Hi, we need a small robot vacuum cleaner for flats with hard floors and thin rugs. It's for a retail chain that sells it under its own name and puts every supplier up for review once a year, so few returns and simple upkeep keep us in. One button, no map: it runs, backs off when it touches something, turns and carries on. Plan for 50,000 a year. We're plastics moulders. The toolroom keeps to two-half moulds with at most two side slides, and assembly is by hand with screwdrivers.

It has to pass under furniture with 95 mm clear, be no more than 340 mm across the body, and weigh under 1.6 kg. It should travel at 0.2 m/s or more, also on a low battery, and run 1.1 hours on a charge, at 11.1 V nominal and 14 W while cleaning. It must take up dust, hair and crumbs up to 5 mm, sweep along a skirting board past its own side, and hold at least 0.15 litres, about 100 g. Rug edges and door strips of 5 mm shouldn't stop it. It charges from the chain's standard 19 V, 0.6 A adapter with a 5.5 x 2.1 mm barrel plug.

Homes are rough on these. It mustn't drive down stairs, it should notice furniture at a push of 5 N or less, and it should survive a 60 kg person stepping on the middle once. Owners must be able to empty it without tools, and get hair out of anything that turns on the floor with a small screwdriver at most.

The designer's answer:

**What the brief comes down to**

Under a 95 mm gap I aim for 83 mm of height, and the dust space, battery and fan must share it. I take 1.4 kg, or 13.7 N, as the working mass. The load cases are:

- **A 5 mm edge.** This sets wheel torque and caster size.
- **60 kg (589 N) on the middle.** The axle lies 37 mm behind centre and the caster's contact 91 mm ahead, so each wheel takes 589 × 91/128/2 = 210 N and the caster 170 N.
- **A bump at 0.3 m/s.** That is ½ × 1.4 × 0.3² = 63 mJ.

**Layout: what goes where**

Caster, battery, suction mouth, bin and fan follow each other from front to rear, with a wheel unit at each flank.

| Choice | Taken | Alternative | Why it loses |
|---|---|---|---|
| Wheels | Axle 37 behind centre, one front caster | Axle on the centre line | The centre of mass, estimated 45 ahead of the axle and 43 high, would be only 8 ahead. The nose lifts at 8/43 = 0.19 g. |
| Pickup | Suction slot, two side brushes | Added brush roller | 16.65 Wh over 1.1 h allows 15.1 W and the robot uses about 13.5. Another wheel motor would take 2.2 W. |
| Battery | Three cells bundled in a triangle, 37 deep | Three in a flat row, 56 deep | Caster well and suction riser leave about 50 between their walls. |
| Bin | Lifts out under a top lid | Drawer at the rear | The fan motor stands up to 72 mm above the floor, right in the drawer's way. |

The rearward axle has a price. In a spin the nose sweeps a radius of 37 + 146 = 183 mm, so the robot must back off before it turns.

**Getting over a 5 mm edge**

A 30 mm caster roller needs about 4.8 N of push at a 5 mm step. At a friction of 0.7 the tyres grip with about 6.6 N. When the 72 mm wheels reach the step, its edge lies √(36² − 31²) = 18.3 mm ahead of the axle. Each then carries 13.7 × 83/(128 − 18.3)/2 = 5.2 N, or 0.095 N m.

Each wheel is rated at 0.09 N m, so this is a short overload; the motor's current may rise to twice its rated 0.2 A. A brushed 370 motor drives it through three spur stages, 42/12 × 42/12 × 60/12 = 61 to 1. With 10 % lost per stage the motor gives 2.0 mN m. I count on 80 rpm, which is 0.30 m/s, and 0.24 m/s when the pack is down to 9 V.

Each gear case swings on a 3 mm pin 66 mm ahead of the axle and can drop 66 × sin 3.5° = 4 mm. Its spring presses with about 2.9 N, or 1.8 N when fully dropped, so a wheel still pulls when the belly rests on something. Standing still, the body's weight holds the arm on its upper stop.

The brush hubs must pass too. With one wheel on a slanting 5 mm strip, the other side's brush sinks by 111 × 2.5/128 − 47 × 5/250 = 1.2 mm at its axis and by 1.6 at the ends of its arms. Hubs 4.5 above the floor would strike the strip even when level; at 7 they keep 5.4. Their arms end 15 mm out, short of the bumper's sleeves, and the tufts slope down by 10° to reach the floor.

**Standing on it**

The axle is 3.97 mm steel. The outer bush ends 7 mm from the tyre's middle, so bending is 210 × 7 / 6.14 = 240 MPa. That is why the gear cover carries a long boss out toward the wheel. The top shell rests on this boss, which keeps the load off the spring. The caster's stem sees 170 × 7 / 6.14 = 194 MPa.

**Air and dirt**

The mouth is 64 × 10 mm, with its front lip 6.5 above the floor so that 5 mm crumbs pass. A soft blade 0.3 above the floor closes the rear and sides, so air enters from the front. I expect 3.6 l/s, to be tested. The 44 × 8.8 throat then runs at 9.3 m/s. Air passes a rubber flap, the bin, a mesh and about 160 cm² of pleats, then a duct in the floor to a 55 mm impeller.

Foam gaskets 3 mm thick are squeezed to 2 under the bin. Two pinch catches hold it down against about 7 N.

The side brushes turn at 140 rpm through 49 to 1. Their 0.02 N m gives 0.3 N at the tips. Tufts reach 144 mm from the centre line, 6 past the bumper's widest point.

**Touching furniture, seeing stairs**

The bumper slides 3 mm on two sleeves and two sprung plungers, each with a microswitch behind it. The springs give 1.8 N at rest and 2.9 N at full stroke. They absorb only about 7 mJ of the 63, so a shoulder on each plunger lands on its spring's seat before the switch takes the blow. Whether shoulders, seats and the sleeves, which stop the bumper at the same stroke, bear the other 56 is to be tested.

Three infrared sensors look down, one ahead of the caster and one in each tyre's track. The side ones lead the axle by 61 mm. The front one leads the caster by 34, or by 20 just after reversing, when the caster still points forward. At 0.3 m/s that leaves 0.07 s.

**Pieces and how we make them**

At 50,000 a year nearly everything is worth a mould.

| Pieces | Material | Process and what it asks |
|---|---|---|
| Chassis, top shell, lid, bumper, bin, nozzle, fan housing, impeller, wheels | ABS | Injection moulded; walls mostly about 2 mm, drafted, two slides at most |
| Gear cases and covers, caster roller | PA6 | Injection moulded; pins and bushes pressed in |
| Gears, bumper sleeves, caster fork, encoder cups | Acetal | Injection moulded; runs dry |
| Tyres, scraper | TPE | Injection moulded |
| Light guide, sensor windows | PC | Injection moulded |
| Brush hubs | PP | Injection moulded, then drilled for tufts |
| Axles, caster stem | Steel C10C | Cold headed from wire, knurled, plated |
| Gaskets, flap, buffer strip, mesh, felt washers | Foam, rubber, fabric, felt | Die cut |
| Springs | Stainless 304 | Coiled |
| Boards | FR4 | Etched and reflowed |

Motors, battery pack, pleats, bronze bushes, pins, switches, jack, latch and screws are bought.

**Wiring**

The main board lies above the battery under the front deck. Eleven keyed plugs stand round its edge. The twelfth hangs into the battery bay, so the pack changes through its own door. Wheel looms have slack at the swinging arms and are tied to the motors.

**Assembly and upkeep**

1. Build wheel, brush and fan units on the bench.
2. Fit sensors, switches, jack, nozzle and caster to the chassis, then the fan, brush and wheel units.
3. Screw down the board and plug in.
4. Close the top shell with six screws from below.
5. Add battery, bin, lid, bumper and brushes.

The bin lifts out by hand. The caster's pin pulls out of its snap jaws, and each brush comes off with one screw.

**Check against the brief**

| Target | Verdict |
|---|---|
| One button, no map | Button met: one, besides the master switch. The software that backs off, turns and carries on isn't in the model yet |
| 95 mm gap | Met: 83 |
| 340 mm across | Met: 278 long, 276 wide, about 302 diagonally over a rear corner |
| Under 1.6 kg | 1.4 estimated; to be weighed |
| 0.2 m/s | 0.30, and 0.24 at 9 V; to be tested |
| 11.1 V, 14 W, 1.1 h | Motors 1.16 A × 11.1 V plus logic is about 13.5 W; 16.65 Wh / 14 W = 1.19 h; to be tested |
| 0.15 litres, 100 g | Room met: about 0.2 litres ahead of the filter. Only about 0.07 of it lies below the inlet flap, so filling it to 0.15 is to be tested; if dirt buries the flap sooner, the bin's inlet must rise |
| 5 mm crumbs | Passage met: 6.5 under the lip, 8.8 in the throat; pickup to be tested, with dust and hair and on thin rugs too |
| Past its own side | Met: 6 mm |
| 5 mm edges | To be tested, straight on and slanting, as the wheels briefly exceed their rating. The brush hubs keep 5.4 above the floor even when the opposite wheel stands on a slanting strip and tips them down |
| Bump at 5 N | In front, springs 2.9 N plus the switches; to be tested. Missed behind the bumper's ends and at the rear, where nothing senses a touch. Before release, flanks and tail must sense a touch at 5 N or less too |
| Stairs | Forward, to be tested on a table edge. No sensor looks down at the rear, so the robot may only back over floor that it has just crossed |
| 60 kg | Axle 240 MPa, or 248 with the caster swung forward, stem 194 MPa. C10C yields near 300 cold drawn but nearer 200 annealed, so the drawings must fix its temper; the plastics in the path to be tested |
| Emptying, hair | Emptying met: no tools. Hair met for caster and brushes; to be tested at the drive wheels, which are pressed on and don't come off. If a screwdriver can't clear the 0.8 mm gap behind the hub, they must be made removable |
| Adapter | Plug met: 5.5 × 2.1 jack; charging to be tested |
| Two slides, hand assembly | Slides met: two at most, as for the hinge bores of lid and top shell; assembly missed in part: the pressed joints, the soldered boards and wires and the impeller's ultrasonic weld need more than screwdrivers. A question to you: may a hand press, a soldering iron and an ultrasonic welder stand at the bench, or should these units come in ready joined? |

Besides the software and the steel's temper, one change due before release is still open, and the model doesn't have it: touch sensing at flanks and tail. To be worked out is how a sprung skirt runs round the wheel arches and past the rocker and charging jack, and where its guides and switches find room.

Some weak spots stay open. No switch senses a dropped wheel, so only the floor sensors can tell that the robot was picked up; the controller must then stop all drives. There is no brake beyond gear friction and the motor bridges, so the stopping distance from 0.3 m/s must be worked out against the front sensor's 20 mm lead. The button stops a run and the master switch cuts all drives, but there is no separate emergency stop. Does the chain ask for one?

design.py (build123d, millimetres) builds the pieces and their assembly, and ends with product, the parts list, where each made piece names the folder of its shop programs. Its other words: bodies: what moves as one, the first standing still; joins: how the copies of a body hold; joints: a tree, each at 0 in the pose drawn; stops: copies that meet at the end of a range; couples: gears, screws, belts and cables; followers: pushed along until they touch; rolls: how it runs on the floor; springs: their two ends; cables: drawn only; order: each copy with the way it comes from, and how far; show: about six seconds of the product at work; along: threaded on before the wire is fixed; limbs: a latch, tab or flap that bends as part of its piece; yearly: how many are made in a year; spec: the ratings, loads, sizes and flows of such a product; drives: what moves each axis; tools: tool points with their payload. Part 1 of 3:

FILE: design.py
"""Compact robot vacuum cleaner. The front is -y, the robot's left is +x, the floor is z = 0."""
import math
from functools import cache

from build123d import *


ADD, CUT, KEEP = Mode.ADD, Mode.SUBTRACT, Mode.INTERSECT
SIDES = (1, -1)  # left, right

# Mouldings
WALL = 2
DRAFT = 1
RIB_DRAFT = 0.6
SMALL_PILOT, SMALL_CLEAR, SMALL_BOSS = 1.7, 2.4, 4.8  # for thread-forming screws 2.2
LARGE_PILOT, LARGE_CLEAR, LARGE_BOSS = 2.3, 3.2, 6.2  # for thread-forming screws 2.9
PIN_SEAT, ACETAL_SEAT, PIN_SLIP = 1.97, 1.94, 2.05  # for steel of 2: pressed in ABS or nylon, knurled in acetal, sliding
THICK_PIN_SEAT, THICK_PIN_RUN = 2.96, 3.25  # for steel pins of 3

# Body
BODY_R = 132
UNDER = 15
FLOOR = UNDER + WALL
SPLIT = 36  # seam of chassis and top shell
TOP = 83
PANEL_R = 72
PLATEAU = [(PANEL_R + 2, TOP, 10), (81, 82.2, 3), (85.5, 78.5, 3)]  # radius, height, blend
FRONT_DECK = [*PLATEAU, (112, 76, 150), (BODY_R, 73.2, 2)]
REAR_DECK = [(76, 82.1, 0), (BODY_R, 80, 1.5)]
WING_DECK = [(76, 81.8, 0), (BODY_R, 81.8, 2)]
REAR_DECK_Y = 50
WING_X = 88
FLANK_X, FLANK_LEAN = 134, 2
FAIRING_X = 60
FAIRING_Y = (-9, 83)
FAIRING_FRONT = [(-3.4, 75), (5.8, 81)]
FAIRING_CREST, FAIRING_SHOULDER, FAIRING_BACK = (36, 82.6), (56.5, 82), (73, 61.5)
FLANK_CHAMFER = [(143, UNDER), (157, 25)]  # radius and height, under the rear corners
ARCH_R = 39
WELL_X = 114.5  # inner wall of the wheel wells
TOWERS = [(s * x, y) for x, y in ((25, -118), (78, -44), (88, 76)) for s in SIDES]  # shell screws
TOWER_TOP, TOWER_BORE, TOWER_WEB = 58, 7.6, 2.2

# Lid
SEAM = 0.4
LID_T, LID_BORDER_X, LID_HEM = 2.6, 64, 75.1
LID_BORDER = [(76, 82.2, 0), (BODY_R, 80.3, 1)]
LID_FIELD = [*PLATEAU[:2], (84, 80.8, 3), (BODY_R, 79, 1)]
RECESS_Z = 77.2
RECESS_FLOOR = [(0, RECESS_Z), (96, RECESS_Z), (108, 74.6), (140, 73.6)]  # under the lid
STEP_Y, STEP_Z = 110, 57  # room for the lid's tail
HINGE_Y, HINGE_Z, LUGS_X, KNUCKLE, KNUCKLE_R = 122, 69.5, (5, 17, 29), 3, 3.9
LID_OPEN, STOP_BAR_Z = 100, 61.5
LATCH_Y, LATCH_D, LATCH_L, LATCH_GRIP, LATCH_PRESS, LATCH_POP = -60, 8, 14, 5, 1.5, 4
STRIKE_Z, STRIKE_T = 79.6, 0.5

# Button
BUTTON_Y, BUTTON_Z, BUTTON_TILT = -87.5, 80.6, 8
BUTTON_D, BEZEL_D = 26, 29.6
BEZEL_FOOT = 73
BUTTON_TRAVEL, BUTTON_PLAY, BUTTON_STOP = 0.25, 0.45, 0.5
BUTTON_FOOT = BEZEL_FOOT - BUTTON_PLAY - 1.25
KEEPER_AT, KEEPER_Z = (15.2, BUTTON_Y + 7.1), BUTTON_FOOT - BUTTON_STOP - 0.2  # two washer-head screws keep the button in the shell

# Bumper
BUMPER_R, BUMPER_END_Y = 140, -44.5
LIP_R, LIP_Z = 129, 81
LIP_RIM_W, LIP_RIM_H = 1.6, 0.8  # the raised rim along the lip
HEM_R, BUMPER_HEM = 139, 22.5
BEAD_R, BEAD_W = 142.4, 2.2  # the raised rim at each end
SKIRT_R, SKIRT_Z, SKIRT_END_Y = 135.2, 15.4, -46
LOBE_W = 28  # the skirt sweeps down round each guide tab
CHIN_R, CHIN_W, CHIN_Z = 137.2, 33, 12.2
STRIP_Z, STRIP_W, STRIP_T, STRIP_ARC = 45.5, 10.5, 2, 145
BAND_R = 141.2  # the raised band that carries the strip
BAND = [(BUMPER_R, STRIP_Z + STRIP_W + 2.8), (BAND_R, STRIP_Z + STRIP_W + 1.2), (BAND_R, STRIP_Z - 0.6), (BUMPER_R, STRIP_Z - 2)]
BUMPER_TRAVEL = 3  # at rest it stands so far ahead of the body's centre
GUIDE_X, SLEEVE_Y, SLEEVE_D = 99, -76, 7
TAB_Z, TAB_W = 12.4, 13
TONGUE_W, TONGUE_T, TONGUE_TIP_Y = 16, 2.1, -126
PLUNGER_Z, PLUNGER_TIP_Y, PLUNGER_D = 31, -66.6, 3.6
SPRING_FROM_Y, SEAT_Y, SEAT_T, SEAT_SLOT, SILL_Z = -90, -70, 3.2, 3.4, PLUNGER_Z - 4.6
SHOULDER_Y, SHOULDER_D = SEAT_Y - BUMPER_TRAVEL - 0.05, 5.3  # each plunger stops on its spring's seat, short of the switch's case
SWITCH_X, SWITCH_Y, SWITCH_PITCH, SWITCH_T = 95.5, -57.5, 6.5, 5.8

# Wheels
AXLE_Y, AXLE_Z = 37, SPLIT
WHEEL_D, RIM_D, WHEEL_X, TYRE_W = 72, 61, 132, 14
SPOKES, LUGS, TYRE_STRETCH = 6, 40, 0.8
AXLE_D, AXLE_FROM, AXLE_L, KNURL_BORE = 3.97, -0.5, 36, 3.91  # its inner end stands out of the case for the press's anvil
SPIGOT_D, SPIGOT_L, SPIGOT_BORE, SPIGOT_CONE = 3.5, 7, 3.46, 0.4  # the wheel's end is stepped down, so that its knurl of 3.7 passes the bush
DRIVE_X = 93.5  # the wheel motor's face
PIVOT_ARM, DROOP = 66, 3.5
PIVOT_Y = AXLE_Y - PIVOT_ARM
SPRING_PAD, SPRING_PAD_W = 18.7, 14.4
SPRING_TOP, SPRING_GRIP_D, SPRING_GUIDE_Z = 76, 7.4, 59  # the spring hangs by its end coil on a post of the shell
TRAY_RAMP_Y, TRAY_RAMP = 24, 13
ARM_GUIDE_Y, ARM_GUIDE_L, ARM_GUIDE_TOP, ARM_PLAY = AXLE_Y + 6, 10, 51, 0.3  # a rib beside each gear case keeps the tyre off the well's wall

# Gearing: in a gear case z runs from the motor's face to the output, x from the output to the motor
MODULE, SHIFT, BACKLASH = 0.5, 0.35, 0.15
PINION_TEETH, CLUSTER_TEETH, WHEEL_TEETH, BRUSH_TEETH = 12, 42, 60, 48
STAGE = MODULE * (PINION_TEETH + CLUSTER_TEETH) / 2
FIRST_PLANE, PLANE_STEP, FACE_WIDTH = 2.6, 3.6, 3
OUTPUT_PLANE = FIRST_PLANE + 2 * PLANE_STEP
CASE_DEPTH, CASE_END_R = 14, 14.5
END_PLAY = 0.2
PIN_SOCKET = 1.8  # a gear pin's post reaches so far into its gear
BUSH_D, BUSH_L, BUSH_SEAT = 8, 4, 7.95  # each bush lies between a shoulder and the gear or the wheel
BUSH_AT, BUSH_BOSS = (5.3, 20.5), 12
MOTOR_SCREW_L, LONG_REACH, FLAT_REACH = 4, 2, 1.5  # the most that a screw may enter each can
MOTOR_D, MOTOR_PITCH, MOTOR_TAB_X = 24.4, 17, 9
LONG_CAN, FLAT_CAN, MOTOR_TAB_L = 30.8, 12.3, 2.5
LONG_BOSS, FLAT_BOSS = (6.4, 1.5), (6, 1.2)  # diameter and height
ENCODER_GAP, ENCODER_R, SMALL_BOARD_T = 1, 7, 1.2
TIE_Z, LOOM_D = -19, 3.2  # the cable tie on a wheel motor, and the wires under it
ENCODER_BOARD, ENCODER_PADS_X = (-12, -11.5, 17, 11.5, 4), 14.5  # two corners and their radius

# Side brushes
BRUSH_X, BRUSH_Y = 78, -74
BRUSH_HEADING = 34  # of the gear train
BRUSH_TURN = (-67.5, 15)
BRUSH_FACE_Z = FLOOR + WALL + CASE_DEPTH
JOURNAL_D, HEXAGON = 7, 5.5
HUB_Z, HUB_TOP, ARM_R, HUB_SEAT_Z = 7, 13.3, 14.8, 8.9  # clears a strip of 5 when tipped; the arms turn inside the bumper's sleeves
TUFTS, TUFT_D, TUFT_ROOT, TUFT_REACH = 4, 2.39, (8.6, 10.1), 66
TUFT_DIP, TUFT_BEND = 10.3, 1.7  # as set in the hub, and how far the floor bends it up
TUFT_HOLE, TUFT_DEPTH = 2.3, ARM_R - TUFT_ROOT[0]
FELT_D, FELT_T = 13.6, 1
BRUSH_EARS, EAR_SEAT = [(14, s * 18.3) for s in SIDES], 6  # these drop over two bosses of the chassis

# Caster
CASTER_Y, TRAIL, ROLLER_D, ROLLER_W = -98, 7, 30, 12  # climbs a square edge of 6
ROLLER_PIN_D, ROLLER_PIN_L, JAW_GAP, CHEEK_T = 3, 16, 2.5, 3
JAW_SLIT_W, JAW_SLIT_L = 1.2, 7  # the slit above the pin lets the jaws spring
CASTER_WELL_R, CASTER_KNEE_Z, CASTER_ROOF_R, CASTER_ROOF = 22.8, 20, 12.5, 39
FORK_Z, FORK_BRIDGE_T, FORK_L, FORK_MIDDLE, CASTER_WASHER_T = 31, 2.4, 19, 2.15, 0.8
STEM_D, STEM_L, STEM_BORE, STEM_BOSS_TOP = AXLE_D, 23, 4.15, 52
CLIP_Z, CLIP_GROOVE_D, CLIP_T = STEM_BOSS_TOP + 0.3, 3.2, 0.6  # DIN 6799

# Battery bay
BAY_W, BAY_L, BAY_Y, BAY_ROOF = 72, 38.2, -54.5, 50.2
PACK_L, CELL_D = 68, 18.6
DOOR_SCREW_X = 41.5

# Air path
# 3.6 l/s pass under the mouth's front lip at 7.5 m/s, up the throat at 9 and through the pleats at 0.23
PORT_W, PORT_L, INLET_Y, OUTLET_Y = 48, 12, -14, 43
GRILLE_SLOTS, GRILLE_BAR = 7, 1.5
DUCT_W, DUCT_TOP = 76, 25
PORT_Z = DUCT_TOP + WALL
GASKET_T, GASKET_LAND = 3, 2.5  # all gaskets are soft polyurethane foam, 8 kPa when squeezed by a third
GASKET_LAP = 1  # a port gasket laps over the joint of nozzle and chassis
BIN_W, BIN_L, BIN_Y, BIN_Z, BIN_TOP, BIN_WALL = 96, 84, 12, 29, 74, 1.8
BIN_FLANGE, BIN_COVER_Z, CHIMNEY_TOP = 1.6, 75.3, 46
HOOK_Y, HOOK_W, HOOK_Z = 14, 7, 62.5  # the cover's hooks
CATCH_X, CATCH_Y, CATCH_W, CATCH_BEND = 54.3, (INLET_Y + OUTLET_Y) / 2, 12, 5  # the bin's catches, midway between its gaskets
FILTER_Y, FILTER_T, MESH_T, MESH_LAND = 29.5, 3, 0.3, 1.6
PLEATS_W, PLEATS_H, PLEATS_DEPTH, PLEATS_FOOT, PLEATS, PLEAT_T = 76, 33, 10.5, 7, 24, 0.4
PLEATS_AT = (0, PLEATS_FOOT + PLEATS_H / 2)
FILTER_GAP, FILTER_GASKET_W = 2.5, 3.5
COVER_GASKET_T, COVER_GASKET_REACH, COVER_GASKET_BAR = 2, BIN_L / 2 - BIN_WALL + 0.1, FILTER_Y - BIN_Y
COVER_GASKET_WINDOWS = [(-COVER_GASKET_REACH, -COVER_GASKET_BAR - 2), (2 - COVER_GASKET_BAR, COVER_GASKET_BAR - 2), (COVER_GASKET_BAR + 2, COVER_GASKET_REACH)]
FLAP_SIZE, FLAP_T, FLAP_ROOT, FLAP_LAND = (PORT_W + 2, PORT_L + 3), 0.3, -4.7, 3
POCKET_FLOOR_T, BIN_PLAY = 1.4, 0.8
CATCH_FOOT, LEDGE_Z, FLANGE_ROOM_Z, FINGER_ROOM = 42.5, 58.5, 68, (142, 40)
NOZZLE_Z, NOZZLE_TOP, NOZZLE_SCREW_X, NOZZLE_PLATE_T = 6.5, PORT_Z + 0.2, 47, 2.8
MOUTH_W, MOUTH_L, MOUTH_WALL, THROAT_W, THROAT_L = 64, 10, 1.5, 44, 8.8
SKIDS, SKID_PITCH, SKID_T, SKID_L = 4, 19, 1.8, 12
FUNNEL_Z = (13, 23.5)
BLADE_AT, BLADE_T, BLADE_Z, BLADE_FLANGE, CHEEK_Y = MOUTH_WALL + 0.2, 1.2, 0.3, 4.5, INLET_Y - 3  # the scraper, measured out from the mouth
FAN_Y, IMPELLER_D, EYE_D, BLADES = 94, 55, 28, 9
NECK_D, NECK_L, NECK_GAP = 30.6, 2.5, 0.4  # the shroud's neck runs in the scroll's eye
SHROUD_Z, IMPELLER_SKIN, BLADE_H = 27.7, 1.3, 6
SCROLL_TOP = 39.2
FAN_EARS = [(-35.5, -12), (24, 25.5), (78.5, -25)]
EXHAUST_AT, EXHAUST_W, EXHAUST_L, EXHAUST_SLOTS = (56, -25), 32, 17, 6

# Electrics
BOARD_W, BOARD_L, BOARD_Y, BOARD_Z, BOARD_T = 104, 68, -70, 58.5, 1.6
BOARD_HOLES = [(s * 30, y) for y in (25, 0) for s in SIDES]
TACT_H, BUZZER_AT = 5, (28.5, -82)
CLIFF_R, CLIFF_ANGLES, CLIFF_Z, CLIFF_POST_X = 125, (79, -79, 0), 30.5, 9.4  # one ahead of each tyre, one ahead of the caster
CLIFF_BOARD_W, CLIFF_BOARD_Y, CLIFF_PADS_Y = 25, (-3.3, 6.9), 5.3
DIODE_X, DIODE_Z, DIODE_AIM, DIODE_PITCH = 4.1, 24.5, 9, 2.54  # lamp and sensor lean together and meet on the floor
CHAMBER_X, CHAMBER_W, CHAMBER_Y, CHAMBER_WALL, WINDOW_W = 3.5, 5.6, (-4.3, 2.8), 1.4, 4
PANEL_TURN, PANEL_Y, PANEL_Z, ROCKER_X, JACK_X = 30, 128.5, 26, -10, 11
PLUG_KINDS = {"PH2": (2, 2), "PH3": (3, 2), "PH5": (5, 2), "XH3": (3, 2.5), "XH4": (4, 2.5)}  # poles, pitch
PLUG_SIZES = {  # JST: width past the pins, back, mouth, height, and how far the plug stands out
    **dict.fromkeys(("PH2", "PH3", "PH5"), (3.9, 1.35, 6.25, 4.8, 2)), "XH3": (4.9, 0, 7, 5.75, 2.8), "XH4": (4.9, 2.3, 9.2, 6.1, 2.8)}
UNDERSIDE, PIN_ROW = None, 2.35  # a top-entry socket under the board, and its pins from its side
PLUGS = {  # kind, edge of the board (1 left, -1 right, 0 front), place along it
    "left wheel": ("PH5", 1, 26.2), "right wheel": ("PH5", -1, 26.2),
    "left cliff": ("PH3", 1, -4), "right cliff": ("PH3", -1, -4), "front cliff": ("PH3", 0, 0),
    "left bumper": ("PH2", 1, -12.5), "right bumper": ("PH2", -1, -12.5),
    "left brush": ("PH2", 1, -28), "right brush": ("PH2", -1, -28), "fan": ("PH2", 1, 15.8),
    "battery": ("XH3", UNDERSIDE, 28.5), "power": ("XH4", -1, 11),
}


# ---------------------------------------------------------------- sketches and features

def tan(degrees):
    return math.tan(math.radians(degrees))


def rect(w, h, at=(0, 0), r=0):
    with BuildSketch() as sketch:
        with Locations(at):
            RectangleRounded(w, h, r) if r else Rectangle(w, h)
    return sketch.face()


def disc(d, at=(0, 0)):
    with BuildSketch() as sketch:
        with Locations(at):
            Circle(d / 2)
    return sketch.face()


def outline(*corners):
    """A closed outline through corners (u, v) or (u, v, radius)."""
    with BuildSketch() as sketch:
        Polygon(*[c[:2] for c in corners], align=None)
        for c in corners:
            if len(c) > 2 and c[2]:
                fillet(sketch.vertices().sort_by_distance((*c[:2], 0))[0], c[2])
    return sketch.face()


def grown(face, by):
    return Face(face.outer_wire().offset_2d(by)) if by else face


def pad(face, z0, z1, draft=DRAFT):
    """The outline at z0, drawn up or down to z1 and narrowing on the way."""
    face = face if face.normal_at().Z > 0 else -face
    way = Vector(0, 0, abs(z1 - z0))
    solid = Solid.extrude_taper(face, way, draft) if draft else Solid.extrude(face, way)
    return Pos(0, 0, z0) * (solid if (z1 - z0) * solid.center().Z > 0 else solid.mirror(Plane.XY))


def post(d, z0, z1, at=(0, 0), draft=RIB_DRAFT):
    """A round boss of diameter d at z0, narrowing toward z1."""
    plane, high = Plane((*at, z0), x_dir=(1, 0, 0), z_dir=(0, 0, z1 - z0)), abs(z1 - z0)
    return Solid.make_cone(d / 2, d / 2 - high * tan(draft), high, plane) if draft else Solid.make_cylinder(d / 2, high, plane)


def rod(d, z0, z1, at=(0, 0)):
    return post(d, z0, z1, at, 0)


def cored(d, mouth, bottom, at=(0, 0)):
    """A drafted hole that measures d half-way down."""
    return post(d + abs(mouth - bottom) * tan(RIB_DRAFT), mouth, bottom, at)


def cross_rod(d, x0, x1, y, z):
    return Solid.make_cylinder(d / 2, abs(x1 - x0), Plane((x0, y, z), z_dir=(x1 - x0, 0, 0)))


def block(x0, x1, y0, y1, z0, z1):
    return Solid.make_box(abs(x1 - x0), abs(y1 - y0), abs(z1 - z0), Plane((min(x0, x1), min(y0, y1), min(z0, z1))))


def turned(*corners):
    """An outline of (radius, z) revolved about z."""
    return Solid.revolve(Plane.XZ * outline(*corners), 360, Axis.Z)


def across(face, x0, x1):
    """An outline of (y, z) drawn along x."""
    return Solid.extrude(Plane.YZ.offset(x0) * face, (x1 - x0, 0, 0))


def lofted(*levels):
    """Straight from one (outline, z) to the next."""
    return Solid.make_loft([(Pos(0, 0, z) * face).outer_wire() for face, z in levels], ruled=True)


def both(*solids):
    return [*solids, *[s.mirror(Plane.YZ) for s in solids]]


def round_about(solid, count):
    return [solid.rotate(Axis.Z, 360 * k / count) for k in range(count)]


def hexagon(flats):
    with BuildSketch() as sketch:
        RegularPolygon(flats / 2, 6, major_radius=False)
    return sketch.face()


def teeth(count, shift, phase=0):
    """Involute spur gear outline, 20 degrees, with a tooth at the angle phase."""
    pitch, involute = MODULE * count / 2, lambda a: math.tan(a) - a
    base, pressure = pitch * math.cos(math.radians(20)), math.radians(20)
    tip, root = pitch + MODULE * min(1 + shift, 1.2), pitch - MODULE * (1.25 - shift)
    thick = MODULE * (math.pi / 2 + 2 * shift * math.tan(pressure)) - BACKLASH / 2
    half = lambda r: thick / (2 * pitch) + involute(pressure) - involute(math.acos(min(base / r, 1)))
    point = lambda r, a: Vector(r * math.cos(a), r * math.sin(a))
    foot, step, edges = max(base, root), 2 * math.pi / count, []
    for k in range(count):
        middle = math.radians(phase) + k * step
        for way in (-1, 1):
            edges.append(Edge.make_three_point_arc(*[point(r, middle + way * half(r)) for r in (foot, (foot + tip) / 2, tip)]))
            if foot > root:
                edges.append(Edge.make_line(*[point(r, middle + way * half(r)) for r in (root, foot)]))
        edges.append(Edge.make_line(point(tip, middle - half(tip)), point(tip, middle + half(tip))))
        edges.append(Edge.make_line(point(root, middle + half(root)), point(root, middle + step - half(root))))
    return Face(Wire(edges))


# ---------------------------------------------------------------- where the units lie

def drive_frame(side):
    return Location(Plane((side * DRIVE_X, AXLE_Y, AXLE_Z), x_dir=(0, -1, 0), z_dir=(side, 0, 0)))


def brush_heading(side):
    return -90 - side * (90 - BRUSH_HEADING)


def brush_frame(side):
    return Location((side * BRUSH_X, BRUSH_Y, BRUSH_FACE_Z), (0, 0, brush_heading(side))) * Rot(180, 0, 0)


def hub_frame(side):
    return Location((side * BRUSH_X, BRUSH_Y, 0), (0, 0, brush_heading(side) - BRUSH_TURN[side < 0]))


def tuft_frame(k):
    return Rot(0, 0, 360 * k / TUFTS) * Location((TUFT_ROOT[0], 0, TUFT_ROOT[1]), (0, 90 + TUFT_DIP, 0))


def cliff_frame(angle):
    return Rot(0, 0, angle) * Pos(0, -CLIFF_R)


def panel_frame(x):
    """On the flat panel that carries rocker and jack, with z pointing out of it."""
    return Rot(0, 0, PANEL_TURN) * Location((x, PANEL_Y, PANEL_Z), (-90 - DRAFT, 0, 0))


def plug_frame(name):
    """On the main board, in the middle of the socket's pin row, with the mouth toward -y."""
    kind, edge, along = PLUGS[name]
    if edge is UNDERSIDE:
        return Location((0, along + PIN_ROW, 0), (90, 0, 0))
    mouth = PLUG_SIZES[kind][2]
    at = (edge * (BOARD_W / 2 - mouth), along) if edge else (along, mouth - BOARD_L / 2)
    return Location((*at, BOARD_T), (0, 0, 90 * edge))


def spot(frame, x=0, y=0, z=0):
    return (frame * Pos(x, y, z)).position


def stations(output_teeth):
    """Along a gear case: second cluster, first cluster, motor."""
    first = MODULE * (PINION_TEETH + output_teeth) / 2
    return first, first + STAGE, first + 2 * STAGE


def case_r(output_teeth):
    return MODULE * output_teeth / 2 + WALL + 1.4


def case_screws(output_teeth):
    second, first, motor = stations(output_teeth)
    third = -case_r(output_teeth) - 1.2 if output_teeth == WHEEL_TEETH else motor + CASE_END_R - WALL - 1.2
    return [((first + second) / 2, 12.6), ((first + second) / 2, -12.6), (third, 0)]


AHEAD = Pos(0, -BUMPER_TRAVEL)
BOARD_FRAME = Pos(0, BOARD_Y, BOARD_Z)
FAN_FRAME = Pos(0, FAN_Y, 0)
ENCODER_FRAME = Location((stations(WHEEL_TEETH)[2], 0, -LONG_CAN - ENCODER_GAP), (180, 0, 0))
CLIFF_BOARD_FRAME = Location((0, 0, CLIFF_Z + SMALL_BOARD_T), (0, 180, 0))
DIODE_FRAMES = [Rot(0, 0, turn) * Pos(DIODE_X, 0, DIODE_Z) for turn in (0, 180)]  # sensor, lamp
BUTTON_FACE = Location((0, BUTTON_Y, BUTTON_Z), (BUTTON_TILT, 0, 0))
DRIVE_MIDDLE_X = DRIVE_X + CASE_DEPTH / 2
CAP_Z, CAP_T, CAP_RIB, CAP_SCREW_Y, CAP_SCREW_X = AXLE_Z + 1.7, 4, 4.5, -9, 6
KNUCKLES_X = [x + KNUCKLE + 0.1 for x in LUGS_X]
HINGE_END_X = KNUCKLES_X[-1] + KNUCKLE / 2 + 0.4
TRAY_Z = AXLE_Z - SPRING_PAD - 1 - (PIVOT_ARM + SPRING_PAD_W / 2) * math.sin(math.radians(DROOP))
UP_STOP_Z = AXLE_Z + BUSH_BOSS / 2 - 0.05


# ---------------------------------------------------------------- top shell and lid

def deck(line, inset=0):
    """A round body with the shell's side wall and this line as its top."""
    *inner, (_, z, blend) = line
    rim = BODY_R - (z - inset - SPLIT) * tan(DRAFT) - inset
    top = [(r - 0.4 * inset, h - inset, b) for r, h, b in inner]
    return turned((0, SPLIT), (BODY_R - inset, SPLIT), (rim, z - inset, max(blend - inset, 0.5)), *top[::-1], (0, top[0][1]))


def fairing(inset=0):
    inward = ((0.95, -0.55), (0.35, -1), (0, -1), (-0.4, -1), (-0.9, -0.45))
    knee, brow, crest, shoulder, back = ((y + inset * dy, z + inset * dz) for (y, z), (dy, dz) in zip((*FAIRING_FRONT, FAIRING_CREST, FAIRING_SHOULDER, FAIRING_BACK), inward))
    heel = FAIRING_Y[1] - inset
    with BuildPart() as hump:
        with BuildSketch(Plane.YZ.offset(FAIRING_X)) as side:
            with BuildLine():
                Polyline((heel, SPLIT), (heel, FLOOR), (FAIRING_Y[0] - 2.7 + inset, FLOOR), knee, brow)
                ThreePointArc(brow, crest, shoulder)
                ThreePointArc(shoulder, back, (heel, SPLIT))
            make_face()
            for corner, blend in ((shoulder, 16), (knee, 4), (brow, 6)):
                fillet(side.vertices().sort_by_distance((*corner, 0))[0], blend - inset)
        extrude(amount=FLANK_X)
        split(bisect_by=Plane.XY.offset(SPLIT), keep=Keep.TOP)
        split(bisect_by=Plane((FLANK_X - inset, 0, SPLIT), z_dir=(1, 0, tan(FLANK_LEAN))), keep=Keep.BOTTOM)
        if not inset:
            fillet(hump.faces().sort_by(Axis.X)[-1].edges().sort_by(Axis.Z)[1:], 1.5)
    return hump.solid()


@cache
def shell_skin(inset=0):
    """The top shell's outer form; with inset, the form so far under it."""
    ridge = Plane((WING_X + inset / 2, 0, 80 - inset), z_dir=(-1, 0, 1))
    rear = block(-BUMPER_R, BUMPER_R, REAR_DECK_Y, BUMPER_R, 0, 2 * TOP)
    wing = (deck(WING_DECK, inset) & block(WING_X - 2, BUMPER_R, REAR_DECK_Y + 1, BUMPER_R, 0, 2 * TOP)).solid().split(ridge, Keep.BOTTOM)
    with BuildPart() as skin:
        add(deck(FRONT_DECK, inset))
        add(deck(REAR_DECK, inset) & rear)
        add(both(wing))
        add(both(fairing(inset)))
    return skin.solid()


def lid_outline(by=0):
    with BuildSketch() as plan:
        Circle(PANEL_R + by)
        Rectangle(2 * (PANEL_R + by), BUMPER_R, align=(Align.CENTER, Align.MIN))
    return plan.face()


def bin_outline(by=0):
    return rect(BIN_W + 2 * by, BIN_L + 2 * by, (0, BIN_Y), 5 + by)


def bin_pocket(by=0):
    """Closed all round and below, so that no dirt falls into the machine."""
    return pad(bin_outline(BIN_PLAY + by + (TOP - BIN_TOP) * tan(DRAFT)), TOP, PORT_Z + POCKET_FLOOR_T * (1 - by / WALL))


def gasket_openings():
    """The port gaskets stand in these, on the riser and the scroll that the pocket's floor rests on."""
    return [pad(port(y, GASKET_LAND + 0.3), PORT_Z, PORT_Z + POCKET_FLOOR_T, 0) for y in (INLET_Y, OUTLET_Y)]


@cache
def shell_sinks(by=0):
    """What sinks into the top shell from above: the lid's recess, the hinge step and the bin's pocket."""
    floor = turned(*[(r, z - by) for r, z in RECESS_FLOOR], (BUMPER_R, 2 * TOP), (0, 2 * TOP))
    with BuildPart() as sinks:
        add(pad(lid_outline(SEAM + by), TOP + 1, HINGE_Z))
        add(floor, mode=KEEP)
        add(pad(rect(2 * (PANEL_R - 10 + by), 30, (0, STEP_Y - by + 14.7)), RECESS_Z, STEP_Z - by))
        add(bin_pocket(by))
        add(pad(bin_outline(BIN_FLANGE + 1 + by), TOP, FLANGE_ROOM_Z - by))
        add(pad(rect(*[size + 2 * by for size in FINGER_ROOM], (0, BIN_Y), 6 + by), TOP, LEDGE_Z - by))
    return sinks.solid()


@cache
def shell_room():
    return shell_skin(WALL).cut(shell_sinks(WALL)).solid()


def arch(r):
    return cross_rod(2 * r, WELL_X + 5, BUMPER_R, AXLE_Y, AXLE_Z)


def under_button_face(drop=0):
    return BUTTON_FACE * block(-30, 30, -30, 30, -40, -drop)


def bezel_bore():
    return post(BUTTON_D + 0.7, BEZEL_FOOT - 1, TOP + 2, (0, BUTTON_Y))


def make_top_shell():
    with BuildPart() as bezel:
        add(post(BEZEL_D, BEZEL_FOOT + 2.5, TOP + 2, (0, BUTTON_Y), 2))
        add(under_button_face(), mode=KEEP)
        fillet(bezel.faces().sort_by(Axis.Z)[-1].edges(), 0.7)
    grip = SPRING_GRIP_D / 2
    spring_post = turned((0, TOP), (4.8, TOP), (4.7, SPRING_TOP), (grip, SPRING_TOP), (grip, SPRING_TOP - 1.5), (grip - 0.5, SPRING_TOP - 3),
                         (grip - 0.65, SPRING_GUIDE_Z + 1), (grip - 1.2, SPRING_GUIDE_Z), (0, SPRING_GUIDE_Z))
    with BuildPart() as inside:  # all that hangs under the deck
        add([post(LARGE_BOSS + 0.4, TOP, TOWER_TOP, at) for at in TOWERS])
        add(both(pad(rect(2.4, 110, (WELL_X - 0.7, AXLE_Y)), TOP, SPLIT, RIB_DRAFT)))
        add(both(spring_post.translate((DRIVE_MIDDLE_X, AXLE_Y, 0))))
        add(post(BEZEL_D - 0.4, TOP, BEZEL_FOOT, (0, BUTTON_Y)))
        add(both(post(SMALL_BOSS, TOP, KEEPER_Z, KEEPER_AT), pad(rect(4, 3.4, (KEEPER_AT[0] - 2, KEEPER_AT[1] - 0.4)), TOP, BEZEL_FOOT, RIB_DRAFT)))
        add(both(cored(SMALL_PILOT, KEEPER_Z, KEEPER_Z + 8, KEEPER_AT), post(SMALL_PILOT + 0.8, KEEPER_Z, KEEPER_Z + 0.4, KEEPER_AT, 45)), mode=CUT)
        add(post(LATCH_D + 3.4, TOP, RECESS_Z - LATCH_GRIP, (0, LATCH_Y)))
        add([cored(LARGE_PILOT - 0.1, TOWER_TOP, TOP, at) for at in TOWERS], mode=CUT)
        add([post(LARGE_PILOT + 0.8, TOWER_TOP, TOWER_TOP + 0.5, at, 45) for at in TOWERS], mode=CUT)
        add(both(post(3.6, SPRING_GUIDE_Z, TOP, (DRIVE_MIDDLE_X, AXLE_Y))), mode=CUT)
        add(both(cross_rod(BUSH_BOSS + 1, WELL_X - 4, WELL_X + 4, AXLE_Y, UP_STOP_Z - BUSH_BOSS / 2 - 0.5)), mode=CUT)  # the body rests here on each wheel's bearing boss
    back = HINGE_Y + KNUCKLE_R
    knuckle = outline((STEP_Y - 1, STEP_Z - 1), (back - 0.1, STEP_Z - 1), (back - 0.3, HINGE_Z + KNUCKLE_R, 3.5), (STEP_Y - 1, HINGE_Z + KNUCKLE_R))
    with BuildPart() as shell:
        add(shell_skin())
        add(bin_pocket(WALL).split(Plane.XY.offset(SPLIT), Keep.BOTTOM))
        add([shell_sinks(), *gasket_openings()], mode=CUT)
        add(bezel.part)
        add(shell_room().cut(*inside.solids()), mode=CUT)
        add(both(arch(ARCH_R)), mode=CUT)
        add([bezel_bore(), rod(LATCH_D + 0.1, FLANGE_ROOM_Z, TOP, (0, LATCH_Y))], mode=CUT)
        add(both(pad(rect(3.5, CATCH_W + 0.8, (CATCH_X - 1.65, CATCH_Y)), LEDGE_Z - WALL - 0.5, LEDGE_Z + 0.5, 0)), mode=CUT)  # for the bin's catches
        add(block(-1.2, 1.2, BUTTON_Y - BEZEL_D / 2 - 1, BUTTON_Y, BEZEL_FOOT - 1, BEZEL_FOOT + 2), mode=CUT)  # the button's keyway
        add(both(*[(across(knuckle, 0, BODY_R) & pad(rect(KNUCKLE, 40, (x, HINGE_Y)), STEP_Z - 1, TOP, RIB_DRAFT)).solid() for x in KNUCKLES_X]))
        add(pad(rect(2 * KNUCKLES_X[1], 3, (0, back - 1.45)), STEP_Z - 1, STOP_BAR_Z))  # the open lid's tail bears on this bar
        add(cross_rod(THICK_PIN_RUN, -HINGE_END_X, HINGE_END_X, HINGE_Y, HINGE_Z), mode=CUT)
    return shell.part


@cache
def lid_skin(inset=0):
    border = Plane((LID_BORDER_X + inset / 2, 0, 80.5 - inset), z_dir=(-1, 0, 2))
    side = (deck(LID_BORDER, inset) & block(LID_BORDER_X - 8, PANEL_R + 2, 30, BUMPER_R, 0, 2 * TOP)).solid().split(border, Keep.BOTTOM)
    with BuildPart() as skin:
        add(deck(LID_FIELD, inset))
        add(both(side))
    return skin.solid()


def hinge_bore():
    """Through the lid's lugs; the innermost grips the pin."""
    return [cross_rod(THICK_PIN_SEAT, 1, KNUCKLES_X[0], HINGE_Y, HINGE_Z), cross_rod(THICK_PIN_RUN, KNUCKLES_X[0], HINGE_END_X, HINGE_Y, HINGE_Z)]


def make_lid():
    root, foot = LID_HEM + 1, HINGE_Z - KNUCKLE_R
    lug = outline((HINGE_Y - 6, root), (HINGE_Y - KNUCKLE_R, foot, 4.2), (HINGE_Y + KNUCKLE_R, foot, 3.7), (HINGE_Y + KNUCKLE_R + 0.3, root))
    tail = across(outline((STEP_Y - 12, TOP), (STEP_Y - 13, 78.5), (STEP_Y + 4, LID_HEM - 1), (BUMPER_R, LID_HEM - 1), (BUMPER_R, TOP)), -54, 54)  # solid at the hinge
    groove = turned((PANEL_R - 0.7, TOP + 0.1), (PANEL_R - 0.35, TOP - 0.4), (PANEL_R - 0.05, TOP - 0.4), (PANEL_R + 0.3, TOP + 0.1))
    with BuildPart() as lid:
        add(lid_skin())
        add(lid_skin(LID_T).cut(tail), mode=CUT)
        add(pad(lid_outline(), LID_HEM, TOP + 1, 0), mode=KEEP)
        add(groove & block(-PANEL_R, PANEL_R, 0, BODY_R, 0, 2 * TOP), mode=CUT)  # completes the round panel
        add(both(*[(across(lug, 0, BODY_R) & pad(rect(KNUCKLE, 30, (x, HINGE_Y)), root, STEP_Z, RIB_DRAFT)).solid() for x in LUGS_X]))  # hinge lugs
        add(both(*hinge_bore()), mode=CUT)
        add(post(LATCH_D + 2, TOP - 1, STRIKE_Z + STRIKE_T, (0, LATCH_Y)))  # seat of the strike
    return lid.part


def make_button_cap():
    with BuildPart() as cap:
        add(post(BUTTON_D + 0.1, BUTTON_FOOT, TOP + 2, (0, BUTTON_Y)))
        add(under_button_face(0.1), mode=KEEP)
        fillet(cap.faces().sort_by(Axis.Z)[-1].edges(), 0.5)
        add(rod(BEZEL_D - 1, BUTTON_FOOT, BEZEL_FOOT - BUTTON_PLAY, (0, BUTTON_Y)))  # flange
        add(both(pad(rect(2, 4.5, (BUTTON_D / 2, BUTTON_Y)), BUTTON_FOOT, BOARD_Z + BOARD_T + BUTTON_STOP, RIB_DRAFT)))  # these take a hard push off the switch
        add(block(-1, 1, BUTTON_Y - BEZEL_D / 2 + 0.7, BUTTON_Y - 10, BEZEL_FOOT - 1, BEZEL_FOOT + 1.4))  # key
        add(button_hollow(), mode=CUT)
        add(lamp_windows(), mode=CUT)
    return cap.part


def button_hollow():
    return (post(BUTTON_D - 2.6, BUTTON_FOOT - 0.7, TOP + 2, (0, BUTTON_Y)) & under_button_face(1.4)).solid()


def lamp_windows():
    """The status lamps shine through these."""
    with BuildSketch() as windows:
        with BuildLine(mode=Mode.PRIVATE) as bow:
            CenterArc((0, 0), 7.8, -48, 276)
        SlotArc(bow.line.edge(), 2.6)
        with Locations((0, -4)):
            SlotOverall(12, 2.6, rotation=90)
    return [Pos(0, BUTTON_Y) * pad(face, BEZEL_FOOT + 3, TOP + 2, 0) for face in windows.faces()]


def make_light_guide():
    """Smoked lens behind the cap; its stem presses the tact switch."""
    with BuildPart() as guide:
        add(rod(BUTTON_D - 3.2, BEZEL_FOOT, TOP + 2, (0, BUTTON_Y)))
        add(under_button_face(1.4), mode=KEEP)
        add(under_button_face(3.2), mode=CUT)
        add(post(4, BUTTON_Z - 2.5, BOARD_Z + BOARD_T + TACT_H, (0, BUTTON_Y)))
    return guide.part


# ---------------------------------------------------------------- bumper

def along_y(solid, x, z):
    """Lays a feature that was built along z along +y."""
    return Location((x, 0, z), (-90, 0, 0)) * solid


def tab_slot(z0, z1):
    return pad(rect(SLEEVE_D + 0.8, SLEEVE_D + BUMPER_TRAVEL + 0.1, (GUIDE_X, SLEEVE_Y - BUMPER_TRAVEL / 2), 3), z0, z1, 0)


def make_bumper():
    root = -BUMPER_TRAVEL - math.sqrt(BUMPER_R**2 - (GUIDE_X - TAB_W) ** 2)
    with BuildPart() as guides:
        add(along_y(pad(rect(TAB_W, 2.6), root, SLEEVE_Y + 6, RIB_DRAFT), GUIDE_X, TAB_Z + 1.2))
        add(AHEAD * rod(2 * SKIRT_R - 1, 0, TOP), mode=KEEP)
    with BuildPart() as plunger:  # carries the spring and strikes the switch
        add([along_y(pad(rect(*size), root, SHOULDER_Y, RIB_DRAFT), GUIDE_X, PLUNGER_Z) for size in ((8, 2), (2, 8))])
        add(along_y(block(-5, 5, -5, 5, root, SPRING_FROM_Y).fuse(post(SHOULDER_D, SPRING_FROM_Y, SHOULDER_Y)), GUIDE_X, PLUNGER_Z), mode=KEEP)
        add(along_y(post(PLUNGER_D, root, PLUNGER_TIP_Y), GUIDE_X, PLUNGER_Z))
        add(AHEAD * rod(2 * HEM_R - 0.6, 0, TOP), mode=KEEP)
    lining = [(HEM_R - WALL, BUMPER_HEM + 2), *[(r - WALL, z) for r, z in BAND[::-1]], (BUMPER_R - 2.6, LIP_Z - 2.8, 7), (LIP_R, LIP_Z - WALL)]
    lip = [(LIP_R, LIP_Z + LIP_RIM_H, 0.6), (LIP_R + LIP_RIM_W, LIP_Z + LIP_RIM_H - 0.15, 0.6), (LIP_R + LIP_RIM_W + 0.6, LIP_Z - 0.2), (BUMPER_R - 0.6, LIP_Z - 1, 8.5)]
    sweep = outline(*[(GUIDE_X + x, *z) for x, *z in ((-LOBE_W / 2, SKIRT_Z + 0.6), (-TAB_W / 2 - 1, TAB_Z - 0.2, 12), (TAB_W / 2 + 1, TAB_Z - 0.2, 12), (LOBE_W / 2, SKIRT_Z + 0.6))])
    with BuildPart() as lobe:
        add(AHEAD * turned((SKIRT_R, TAB_Z - 1), (SKIRT_R, SKIRT_Z), (SKIRT_R - 0.9, SKIRT_Z + 1), (SKIRT_R - 1.9, SKIRT_Z + 0.2), (SKIRT_R - 1.9, TAB_Z - 1)))
        add(Solid.extrude(Plane.XZ * sweep, (0, -BUMPER_R, 0)), mode=KEEP)
    with BuildPart() as bead:
        add(AHEAD * turned((LIP_R, LIP_Z + 1, 0.8), (BEAD_R - 0.6, LIP_Z + 0.3, 10), *[(r + BEAD_R - BUMPER_R - 0.3, z) for r, z in BAND],
                           (BEAD_R, BUMPER_HEM - 0.1, 1.2), (HEM_R - WALL, BUMPER_HEM - 0.1), *lining))
        add(block(0, 2 * BEAD_R, BUMPER_END_Y, BUMPER_END_Y + BEAD_W, 0, TOP), mode=KEEP)
    with BuildPart() as bumper:
        add(AHEAD * turned(
            *lip, *BAND, (HEM_R, BUMPER_HEM, 0.8),
            (SKIRT_R + 0.6, BUMPER_HEM - 0.6), (SKIRT_R, SKIRT_Z), (SKIRT_R - 1.9, SKIRT_Z + 0.2), (SKIRT_R - 1.3, BUMPER_HEM + 0.8), *lining))
        split(bisect_by=Plane.XZ.offset(-BUMPER_END_Y), keep=Keep.TOP)
        add(block(-BUMPER_R, BUMPER_R, SKIRT_END_Y, 0, 0, BUMPER_HEM - 0.3), mode=CUT)
        chin = turned((SKIRT_R - 0.9, CHIN_Z + 0.1), (SKIRT_R, CHIN_Z), (CHIN_R, CHIN_Z + 0.2, 0.8), (CHIN_R + 0.3, BUMPER_HEM + 1), (SKIRT_R - 0.9, BUMPER_HEM + 0.5))
        add(AHEAD * (chin & along_y(pad(rect(CHIN_W, 40), -BODY_R, -BUMPER_R, 3), 0, BUMPER_HEM)))
        add(both(bead.solid(), lobe.solid(), plunger.solid()))
        add(both(guides.solid()))
        add(along_y(pad(rect(TONGUE_W, TONGUE_T), 0.2 - HEM_R - BUMPER_TRAVEL, TONGUE_TIP_Y, RIB_DRAFT), 0, SPLIT - WALL / 2 - 0.1))  # runs in the body's seam
        add(both(tab_slot(0, UNDER + 1)), mode=CUT)
    return bumper.part


def make_buffer_strip():
    with BuildPart() as strip:
        with BuildSketch(Plane.XZ.rotated((0, 0, -90 - STRIP_ARC / 2))):
            with Locations((BAND_R, STRIP_Z)):
                Rectangle(STRIP_T, STRIP_W, align=Align.MIN)
        revolve(revolution_arc=STRIP_ARC)
    return strip.part


def make_sleeve():
    """Holds a bumper tab under the chassis."""
    with BuildPart() as sleeve:
        add(rod(11, TAB_Z - 1.4, TAB_Z))
        add(rod(SLEEVE_D, TAB_Z, UNDER))
        add([rod(SMALL_BOSS - 0.2, 0, TAB_Z + 0.6), rod(SMALL_CLEAR, 0, UNDER)], mode=CUT)
    return sleeve.part


# ---------------------------------------------------------------- chassis

def wheel_well(by=0):
    return pad(rect(40, 2 * (ARCH_R + 0.4 + by), (WELL_X - 0.4 - by + 20, AXLE_Y)), TRAY_Z - 4, SPLIT + 1)


def panel_recess(by=0):
    return Rot(0, 0, PANEL_TURN) * pad(rect(44 + 2 * by, 20, (0, PANEL_Y - by + 10 - (PANEL_Z - UNDER + 1) * tan(DRAFT))), UNDER - 1, SPLIT - 2.5 + 2 * by)


def panel_holes():
    return [panel_frame(ROCKER_X) * block(-6.85, 6.85, -4.25, 4.25, -WALL - 0.5, 1), panel_frame(JACK_X) * rod(8.2, -WALL - 0.5, 1)]


@cache
def chassis_skin(inset=0):
    low = UNDER + inset
    with BuildPart() as skin:
        add(turned((0, low), (BODY_R - inset - (SPLIT - low) * tan(1.5), low, 2.5 - inset), (BODY_R - inset, SPLIT), (0, SPLIT)))
        with BuildPart(mode=Mode.PRIVATE) as flanks:
            add(pad(rect(2 * (FLANK_X - inset), FAIRING_Y[1] - FAIRING_Y[0] - 2 * inset, (0, sum(FAIRING_Y) / 2), 2.8 - inset), SPLIT, low, 1.5))
            if not inset:
                fillet(flanks.faces().sort_by(Axis.Z)[0].edges(), 2)
            (r0, z0), (r1, z1) = ((r - 0.6 * inset, z + 0.8 * inset) for r, z in FLANK_CHAMFER)
            add(turned((0, 2 * z0 - z1), (2 * r0 - r1, 2 * z0 - z1), (3 * r1 - 2 * r0, 3 * z1 - 2 * z0), (0, 3 * z1 - 2 * z0)), mode=KEEP)
        add(flanks.part)
        tray = pad(rect(25 - 2 * inset, 66 - 2 * inset, (DRIVE_MIDDLE_X + 2, AXLE_Y - 6), 3 - inset), FLOOR + 1, TRAY_Z - WALL + inset, 3)
        add(both(tray.split(Plane((0, TRAY_RAMP_Y, TRAY_Z - WALL + inset), z_dir=(0, tan(TRAY_RAMP), 1)), Keep.TOP)))  # ramped trays under the gear cases
        add([*both(wheel_well(inset)), panel_recess(inset)], mode=CUT)
    return skin.solid()


def chassis_hollows(by=0):
    """What rises into the chassis from below: battery bay, caster well, suction riser and screw towers."""
    return [pad(rect(BAY_W + 2 * by, BAY_L + 2 * by, (0, BAY_Y), 2 + by), UNDER - 0.5 + by, BAY_ROOF + by),
            turned((0, UNDER - 0.5 + by), (CASTER_WELL_R + by, UNDER - 0.5 + by), (CASTER_WELL_R - 0.2 + by, CASTER_KNEE_Z + by / 4),
                   (CASTER_ROOF_R + 0.6 * by, CASTER_ROOF + by), (0, CASTER_ROOF + by)).translate((0, CASTER_Y, 0)),
            lofted((rect(MOUTH_W + 2.6 + 2 * by, PORT_L + 1.4 + 3 * by, (0, INLET_Y), 2.8 + by), UNDER - 0.5 + by), (port(INLET_Y, 0.15 + 1.65 * by), DUCT_TOP + by)),
            *[post(TOWER_BORE + 1.7 * by, UNDER - 0.5 + by, TOWER_TOP - TOWER_WEB + by * (TOWER_WEB + 1.2) / WALL, at) for at in TOWERS]]


def stem_bore():
    return rod(STEM_BORE, CASTER_ROOF, STEM_BOSS_TOP, (0, CASTER_Y))


def wall_notches():
    """Where the axles and the bumper's plungers and tongue pass the wall."""
    return [*both(across(u_slot(14, AXLE_Y, AXLE_Z - 3.5), WELL_X - 3, WELL_X + 2.5), pad(rect(9.4, 20, (GUIDE_X, SPRING_FROM_Y + 3)), SPLIT + 1, SILL_Z)),
            pad(rect(TONGUE_W + 1.4, 8, (0, -BODY_R)), SPLIT + 1, SPLIT - WALL - 0.2)]


def plug_window():
    """The battery's socket hangs into the bay through it."""
    return pad(rect(20, 9, (0, BOARD_Y + PLUGS["battery"][2] - 1), 2), BAY_ROOF + 3, BAY_ROOF - 0.5)


def port(y, by=0):
    return rect(PORT_W + 2 * by, PORT_L + 2 * by, (0, y), 2 + by)


def duct_outline():
    x, y = DUCT_W / 2, OUTLET_Y + PORT_L / 2
    return outline((-x, y - PORT_L, 2), (x, y - PORT_L, 2), (x, y + 2, 6), (13, FAN_Y + 17, 15), (-13, FAN_Y + 17, 15), (-x, y + 2, 6))


def exhaust_outline(by=0):
    return rect(EXHAUST_W + 2 * by, EXHAUST_L + 2 * by, EXHAUST_AT, 2 + by)


def xy(point):
    return point.X, point.Y


def cliff_chambers():
    """Lamp and sensor each have a chamber and a window of their own, with the dark wall between them down to the underside."""
    y0, y1 = CHAMBER_Y
    return both(pad(rect(CHAMBER_W, y1 - y0, (CHAMBER_X, (y0 + y1) / 2)), CLIFF_Z, FLOOR, RIB_DRAFT), pad(rect(WINDOW_W, WINDOW_W, (CHAMBER_X, 0), 0.8), 0, FLOOR, 0))

def make_chassis():
    under_bosses = [(s * x, y) for x, y in ((DOOR_SCREW_X, BAY_Y - 12), (NOZZLE_SCREW_X, INLET_Y + 4), (GUIDE_X, SLEEVE_Y)) for s in SIDES]
    board_bosses = [(x, y + BOARD_Y) for x, y in BOARD_HOLES]
    fan_bosses = [(x, y + FAN_Y) for x, y in FAN_EARS]
    cap_bosses = [(s * (DRIVE_MIDDLE_X + x), PIVOT_Y + CAP_SCREW_Y) for x in (-CAP_SCREW_X, CAP_SCREW_X) for s in SIDES]
    brush_bosses = [xy(spot(brush_frame(s), *at)) for s in SIDES for at in BRUSH_EARS]
    cliffs = [cliff_frame(a) for a in CLIFF_ANGLES]
    housing = rect(2 * (CHAMBER_X + CHAMBER_WALL) + CHAMBER_W, CHAMBER_Y[1] - CHAMBER_Y[0] + 2 * CHAMBER_WALL, (0, sum(CHAMBER_Y) / 2))
    saddles = [DRIVE_MIDDLE_X + s * (CASE_DEPTH / 2 + 1.6) for s in SIDES]
    switch_z, root = PLUNGER_Z - SWITCH_T / 2, FLOOR - 0.5
    with BuildPart() as arm_guide:
        add(pad(rect(ARM_GUIDE_L, WALL, (DRIVE_X - ARM_PLAY - ARM_GUIDE_L / 2, ARM_GUIDE_Y)), TRAY_Z - 0.5, ARM_GUIDE_TOP, RIB_DRAFT))
        chamfer(arm_guide.faces().sort_by(Axis.Z)[-1].edges().sort_by(Axis.X)[-1], 1)
        add(block(0, DRIVE_X - WALL, 0, BODY_R, 0, root), mode=CUT)
    with BuildPart() as chassis:
        add(chassis_skin())
        add(chassis_skin(WALL), mode=CUT)
        # floor duct to the fan, and the exhaust
        add([pad(grown(duct_outline(), WALL), root, DUCT_TOP), FAN_FRAME * pad(exhaust_outline(WALL), root, DUCT_TOP)])
        add([pad(duct_outline(), DUCT_TOP, FLOOR), FAN_FRAME * pad(exhaust_outline(), DUCT_TOP, FLOOR)], mode=CUT)
        add([post(LARGE_BOSS, root, DUCT_TOP, at) for at in fan_bosses])
        add([cored(LARGE_PILOT, DUCT_TOP, FLOOR, at) for at in fan_bosses], mode=CUT)
        with BuildSketch(Plane.XY.offset(FLOOR)):  # grilles of exhaust and buzzer
            with Locations((EXHAUST_AT[0], FAN_Y + EXHAUST_AT[1])), GridLocations(5.3, 0, EXHAUST_SLOTS, 1):
                RectangleRounded(3.6, EXHAUST_L - 2, 1.2)
            with Locations((BUZZER_AT[0], BUZZER_AT[1] + 1)), GridLocations(3.8, 0, 4, 1):
                SlotOverall(8, 2.4, rotation=90)
        extrude(amount=-WALL, taper=DRAFT, mode=CUT)
        # bay, caster well, riser and towers, with what stands on them
        add(chassis_hollows(WALL))
        add([post(SMALL_BOSS, BAY_ROOF + 1, BOARD_Z, at) for at in board_bosses])
        add(pad(rect(2.2, 17, (0, BUTTON_Y + 5.5)), root, BOARD_Z, RIB_DRAFT))  # bears the push on the button
        add(post(STEM_D + 4.4, CASTER_ROOF + 1, STEM_BOSS_TOP, (0, CASTER_Y)))
        add([frame * pad(housing, root, CLIFF_Z, RIB_DRAFT) for frame in cliffs])
        add([post(SMALL_BOSS + 0.2, root, UNDER + 9.5, at) for at in under_bosses])
        add(both(pad(rect(1.8, 16, (GUIDE_X, SEAT_Y - 7)), root, SILL_Z, RIB_DRAFT)))  # ties each bumper spring's seat to the wall
        add(chassis_hollows(), mode=CUT)
        add([plug_window(), pad(port(INLET_Y), UNDER, PORT_Z, 0), post(STEM_BORE + 0.8, CASTER_ROOF, CASTER_ROOF + 0.5, (0, CASTER_Y), 45)], mode=CUT)
        add(stem_bore(), mode=CUT)
        add([hole for at in TOWERS for hole in (rod(LARGE_CLEAR, SPLIT, TOP, at), post(LARGE_BOSS + 0.5, TOWER_TOP + 1.3, TOWER_TOP, at, 10))], mode=CUT)
        add([cored(SMALL_PILOT, BOARD_Z, BAY_ROOF + 1.5, at) for at in board_bosses], mode=CUT)
        add([cored(SMALL_PILOT, UNDER, UNDER + 8.3, at) for at in under_bosses], mode=CUT)
        # guides of the wheel units, and saddles of their pivots
        add(both(arm_guide.solid()))
        add(both(*[pad(rect(3, 9, (x, PIVOT_Y)), root, CAP_Z, RIB_DRAFT) for x in saddles]))
        add([post(SMALL_BOSS + 0.3, root, CAP_Z, at) for at in cap_bosses])
        add(both(pad(rect(2 * CAP_SCREW_X, 1.8, (DRIVE_MIDDLE_X, PIVOT_Y + CAP_SCREW_Y)), root, CAP_Z - 1, RIB_DRAFT)))
        add([cored(SMALL_PILOT, CAP_Z, CAP_Z - 12, at) for at in cap_bosses], mode=CUT)
        add([*both(across(u_slot(THICK_PIN_RUN, PIVOT_Y, AXLE_Z), saddles[1] - 2, saddles[0] + 2)), *wall_notches()], mode=CUT)
        # bumper springs' seats and the switches' posts
        add(both(pad(rect(10, SEAT_T, (GUIDE_X, SEAT_Y + SEAT_T / 2 - 0.15)), root, PLUNGER_Z + 4, RIB_DRAFT)))
        add(both(Pos(GUIDE_X, SEAT_Y) * Rot(0, 0, 90) * across(u_slot(SEAT_SLOT, 0, PLUNGER_Z), -1, SEAT_T + 1)), mode=CUT)
        screwed, pegged = ((SWITCH_X - s * SWITCH_PITCH / 2, SWITCH_Y) for s in SIDES)
        add(both(post(4.2, root, switch_z, screwed), post(3.9, root, switch_z, pegged), rod(1.9, switch_z, switch_z + 3, pegged)))
        add(both(cored(1.25, switch_z, switch_z - 6, screwed)), mode=CUT)
        # cliff sensors
        add([frame * post(d, root, CLIFF_Z, (x, 0)) for frame in cliffs for d, x in ((SMALL_BOSS, CLIFF_POST_X), (3.8, -CLIFF_POST_X))])
        add([frame * rod(2, CLIFF_Z, CLIFF_Z + 2, (-CLIFF_POST_X, 0)) for frame in cliffs])
        add([frame * hole for frame in cliffs for hole in (cored(SMALL_PILOT, CLIFF_Z, CLIFF_Z - 8, (CLIFF_POST_X, 0)), *cliff_chambers())], mode=CUT)
        # brush units, rocker and jack
        for frame in map(brush_frame, SIDES):
            add([rod(JOURNAL_D + 4.2, 0, FLOOR, xy(spot(frame))), *[rod(SMALL_BOSS, 0, FLOOR, xy(spot(frame, *at))) for at in case_screws(BRUSH_TEETH)]], mode=CUT)
        add([post(SMALL_BOSS + 0.2, root, BRUSH_FACE_Z - EAR_SEAT, at) for at in brush_bosses])
        add([cored(SMALL_PILOT, BRUSH_FACE_Z - EAR_SEAT, FLOOR + 1, at) for at in brush_bosses], mode=CUT)
        add(panel_holes(), mode=CUT)
    return chassis.part


def u_slot(width, u, v):
    """A notch with a round bottom about (u, v), open upward."""
    with BuildSketch() as notch:
        with BuildLine():
            Polyline((u - width / 2, v), (u - width / 2 - 0.2, v + 10), (u + width / 2 + 0.2, v + 10), (u + width / 2, v))
            ThreePointArc((u + width / 2, v), (u, v - width / 2), (u - width / 2, v))
        make_face()
    return notch.face()


def make_battery_door():
    screws = [(s * DOOR_SCREW_X, -12) for s in SIDES]
    with BuildPart() as door:
        with BuildSketch(Plane.XY.offset(-WALL)) as plan:
            RectangleRounded(BAY_W + 4, BAY_L + 2.4, 3)
            with Locations((0, -12)):
                SlotCenterToCenter(2 * DOOR_SCREW_X, 8)
        extrude(amount=WALL)
        chamfer(door.faces().sort_by(Axis.Z)[0].outer_wire().edges(), 0.6)
        add([block(s * (BAY_W / 2 - 0.3), s * (BAY_W / 2 - 1.6), -15, 15, 0, 2.5) for s in SIDES])  # these locate door and pack
        add([rod(SMALL_CLEAR, -WALL, 0, at) for at in screws], mode=CUT)
    return door.part


def mouth(by=0):
    return rect(MOUTH_W + 2 * by, MOUTH_L + 2 * by, (0, INLET_Y), 2 + by)


def behind_cheeks():
    """The scraper's cheeks end here, raked so that they ride over an edge."""
    return across(outline((CHEEK_Y, 0), (0, 0), (0, UNDER), (CHEEK_Y - 1.5, UNDER)), -MOUTH_W, MOUTH_W)


def scraper_seat():
    """The slot for the blade, and the rebate that squeezes its flange against the chassis."""
    with BuildPart() as seat:
        add(pad(mouth(BLADE_AT + BLADE_T + 0.1), UNDER - NOZZLE_PLATE_T, UNDER, 0))
        add(pad(mouth(BLADE_AT + BLADE_T + BLADE_FLANGE + 0.3), UNDER - BLADE_T + 0.2, UNDER, 0))
        add(pad(mouth(BLADE_AT - 0.1), 0, UNDER, 0), mode=CUT)
        add(block(-MOUTH_W, MOUTH_W, CHEEK_Y - 1.8, 0, 0, UNDER), mode=KEEP)
    return seat.solid()


def nozzle_throat():
    throat = lambda by: rect(THROAT_W + 2 * by, THROAT_L + 2 * by, (0, INLET_Y), 1 + by)
    return lofted((mouth(), NOZZLE_Z), (mouth(-0.15), FUNNEL_Z[0]), (throat(0.05), FUNNEL_Z[1]), (throat(0), NOZZLE_TOP))


def make_nozzle():
    """Ramped skids lead over edges and down to the mouth, which narrows to a throat under the bin's port; the plate clamps the scraper."""
    lip, plate = INLET_Y - MOUTH_L / 2 - MOUTH_WALL, UNDER - NOZZLE_PLATE_T
    ramp = across(outline((lip - SKID_L, UNDER - 1), (lip - SKID_L + 0.1, plate), (lip + 0.2, NOZZLE_Z), (lip + 1, NOZZLE_Z), (lip + 1, UNDER - 1)), -MOUTH_W, MOUTH_W)
    with BuildPart() as nozzle:
        with BuildSketch(Plane.XY.offset(UNDER)):
            with Locations((0, INLET_Y + 2)):
                RectangleRounded(2 * NOZZLE_SCREW_X + 8, 26, 3)
            with Locations((0, lip - SKID_L / 2)):
                RectangleRounded(MOUTH_W, SKID_L + 1, 3)
        extrude(amount=-NOZZLE_PLATE_T, taper=3)
        add(pad(mouth(MOUTH_WALL + 0.1), plate, NOZZLE_Z))
        add([ramp & pad(rect(SKID_T, 4 * SKID_L, (SKID_PITCH * (k - (SKIDS - 1) / 2), lip)), UNDER, 0) for k in range(SKIDS)])
        add(lofted((rect(MOUTH_W + 1, PORT_L + 0.6, (0, INLET_Y), 2.5), UNDER), (port(INLET_Y, -0.1), FUNNEL_Z[1] + 0.8), (port(INLET_Y, -0.2), NOZZLE_TOP)))
        add([nozzle_throat(), scraper_seat()], mode=CUT)
        add([rod(SMALL_CLEAR, 0, UNDER, (s * NOZZLE_SCREW_X, INLET_Y + 4)) for s in SIDES], mode=CUT)
    return nozzle.part
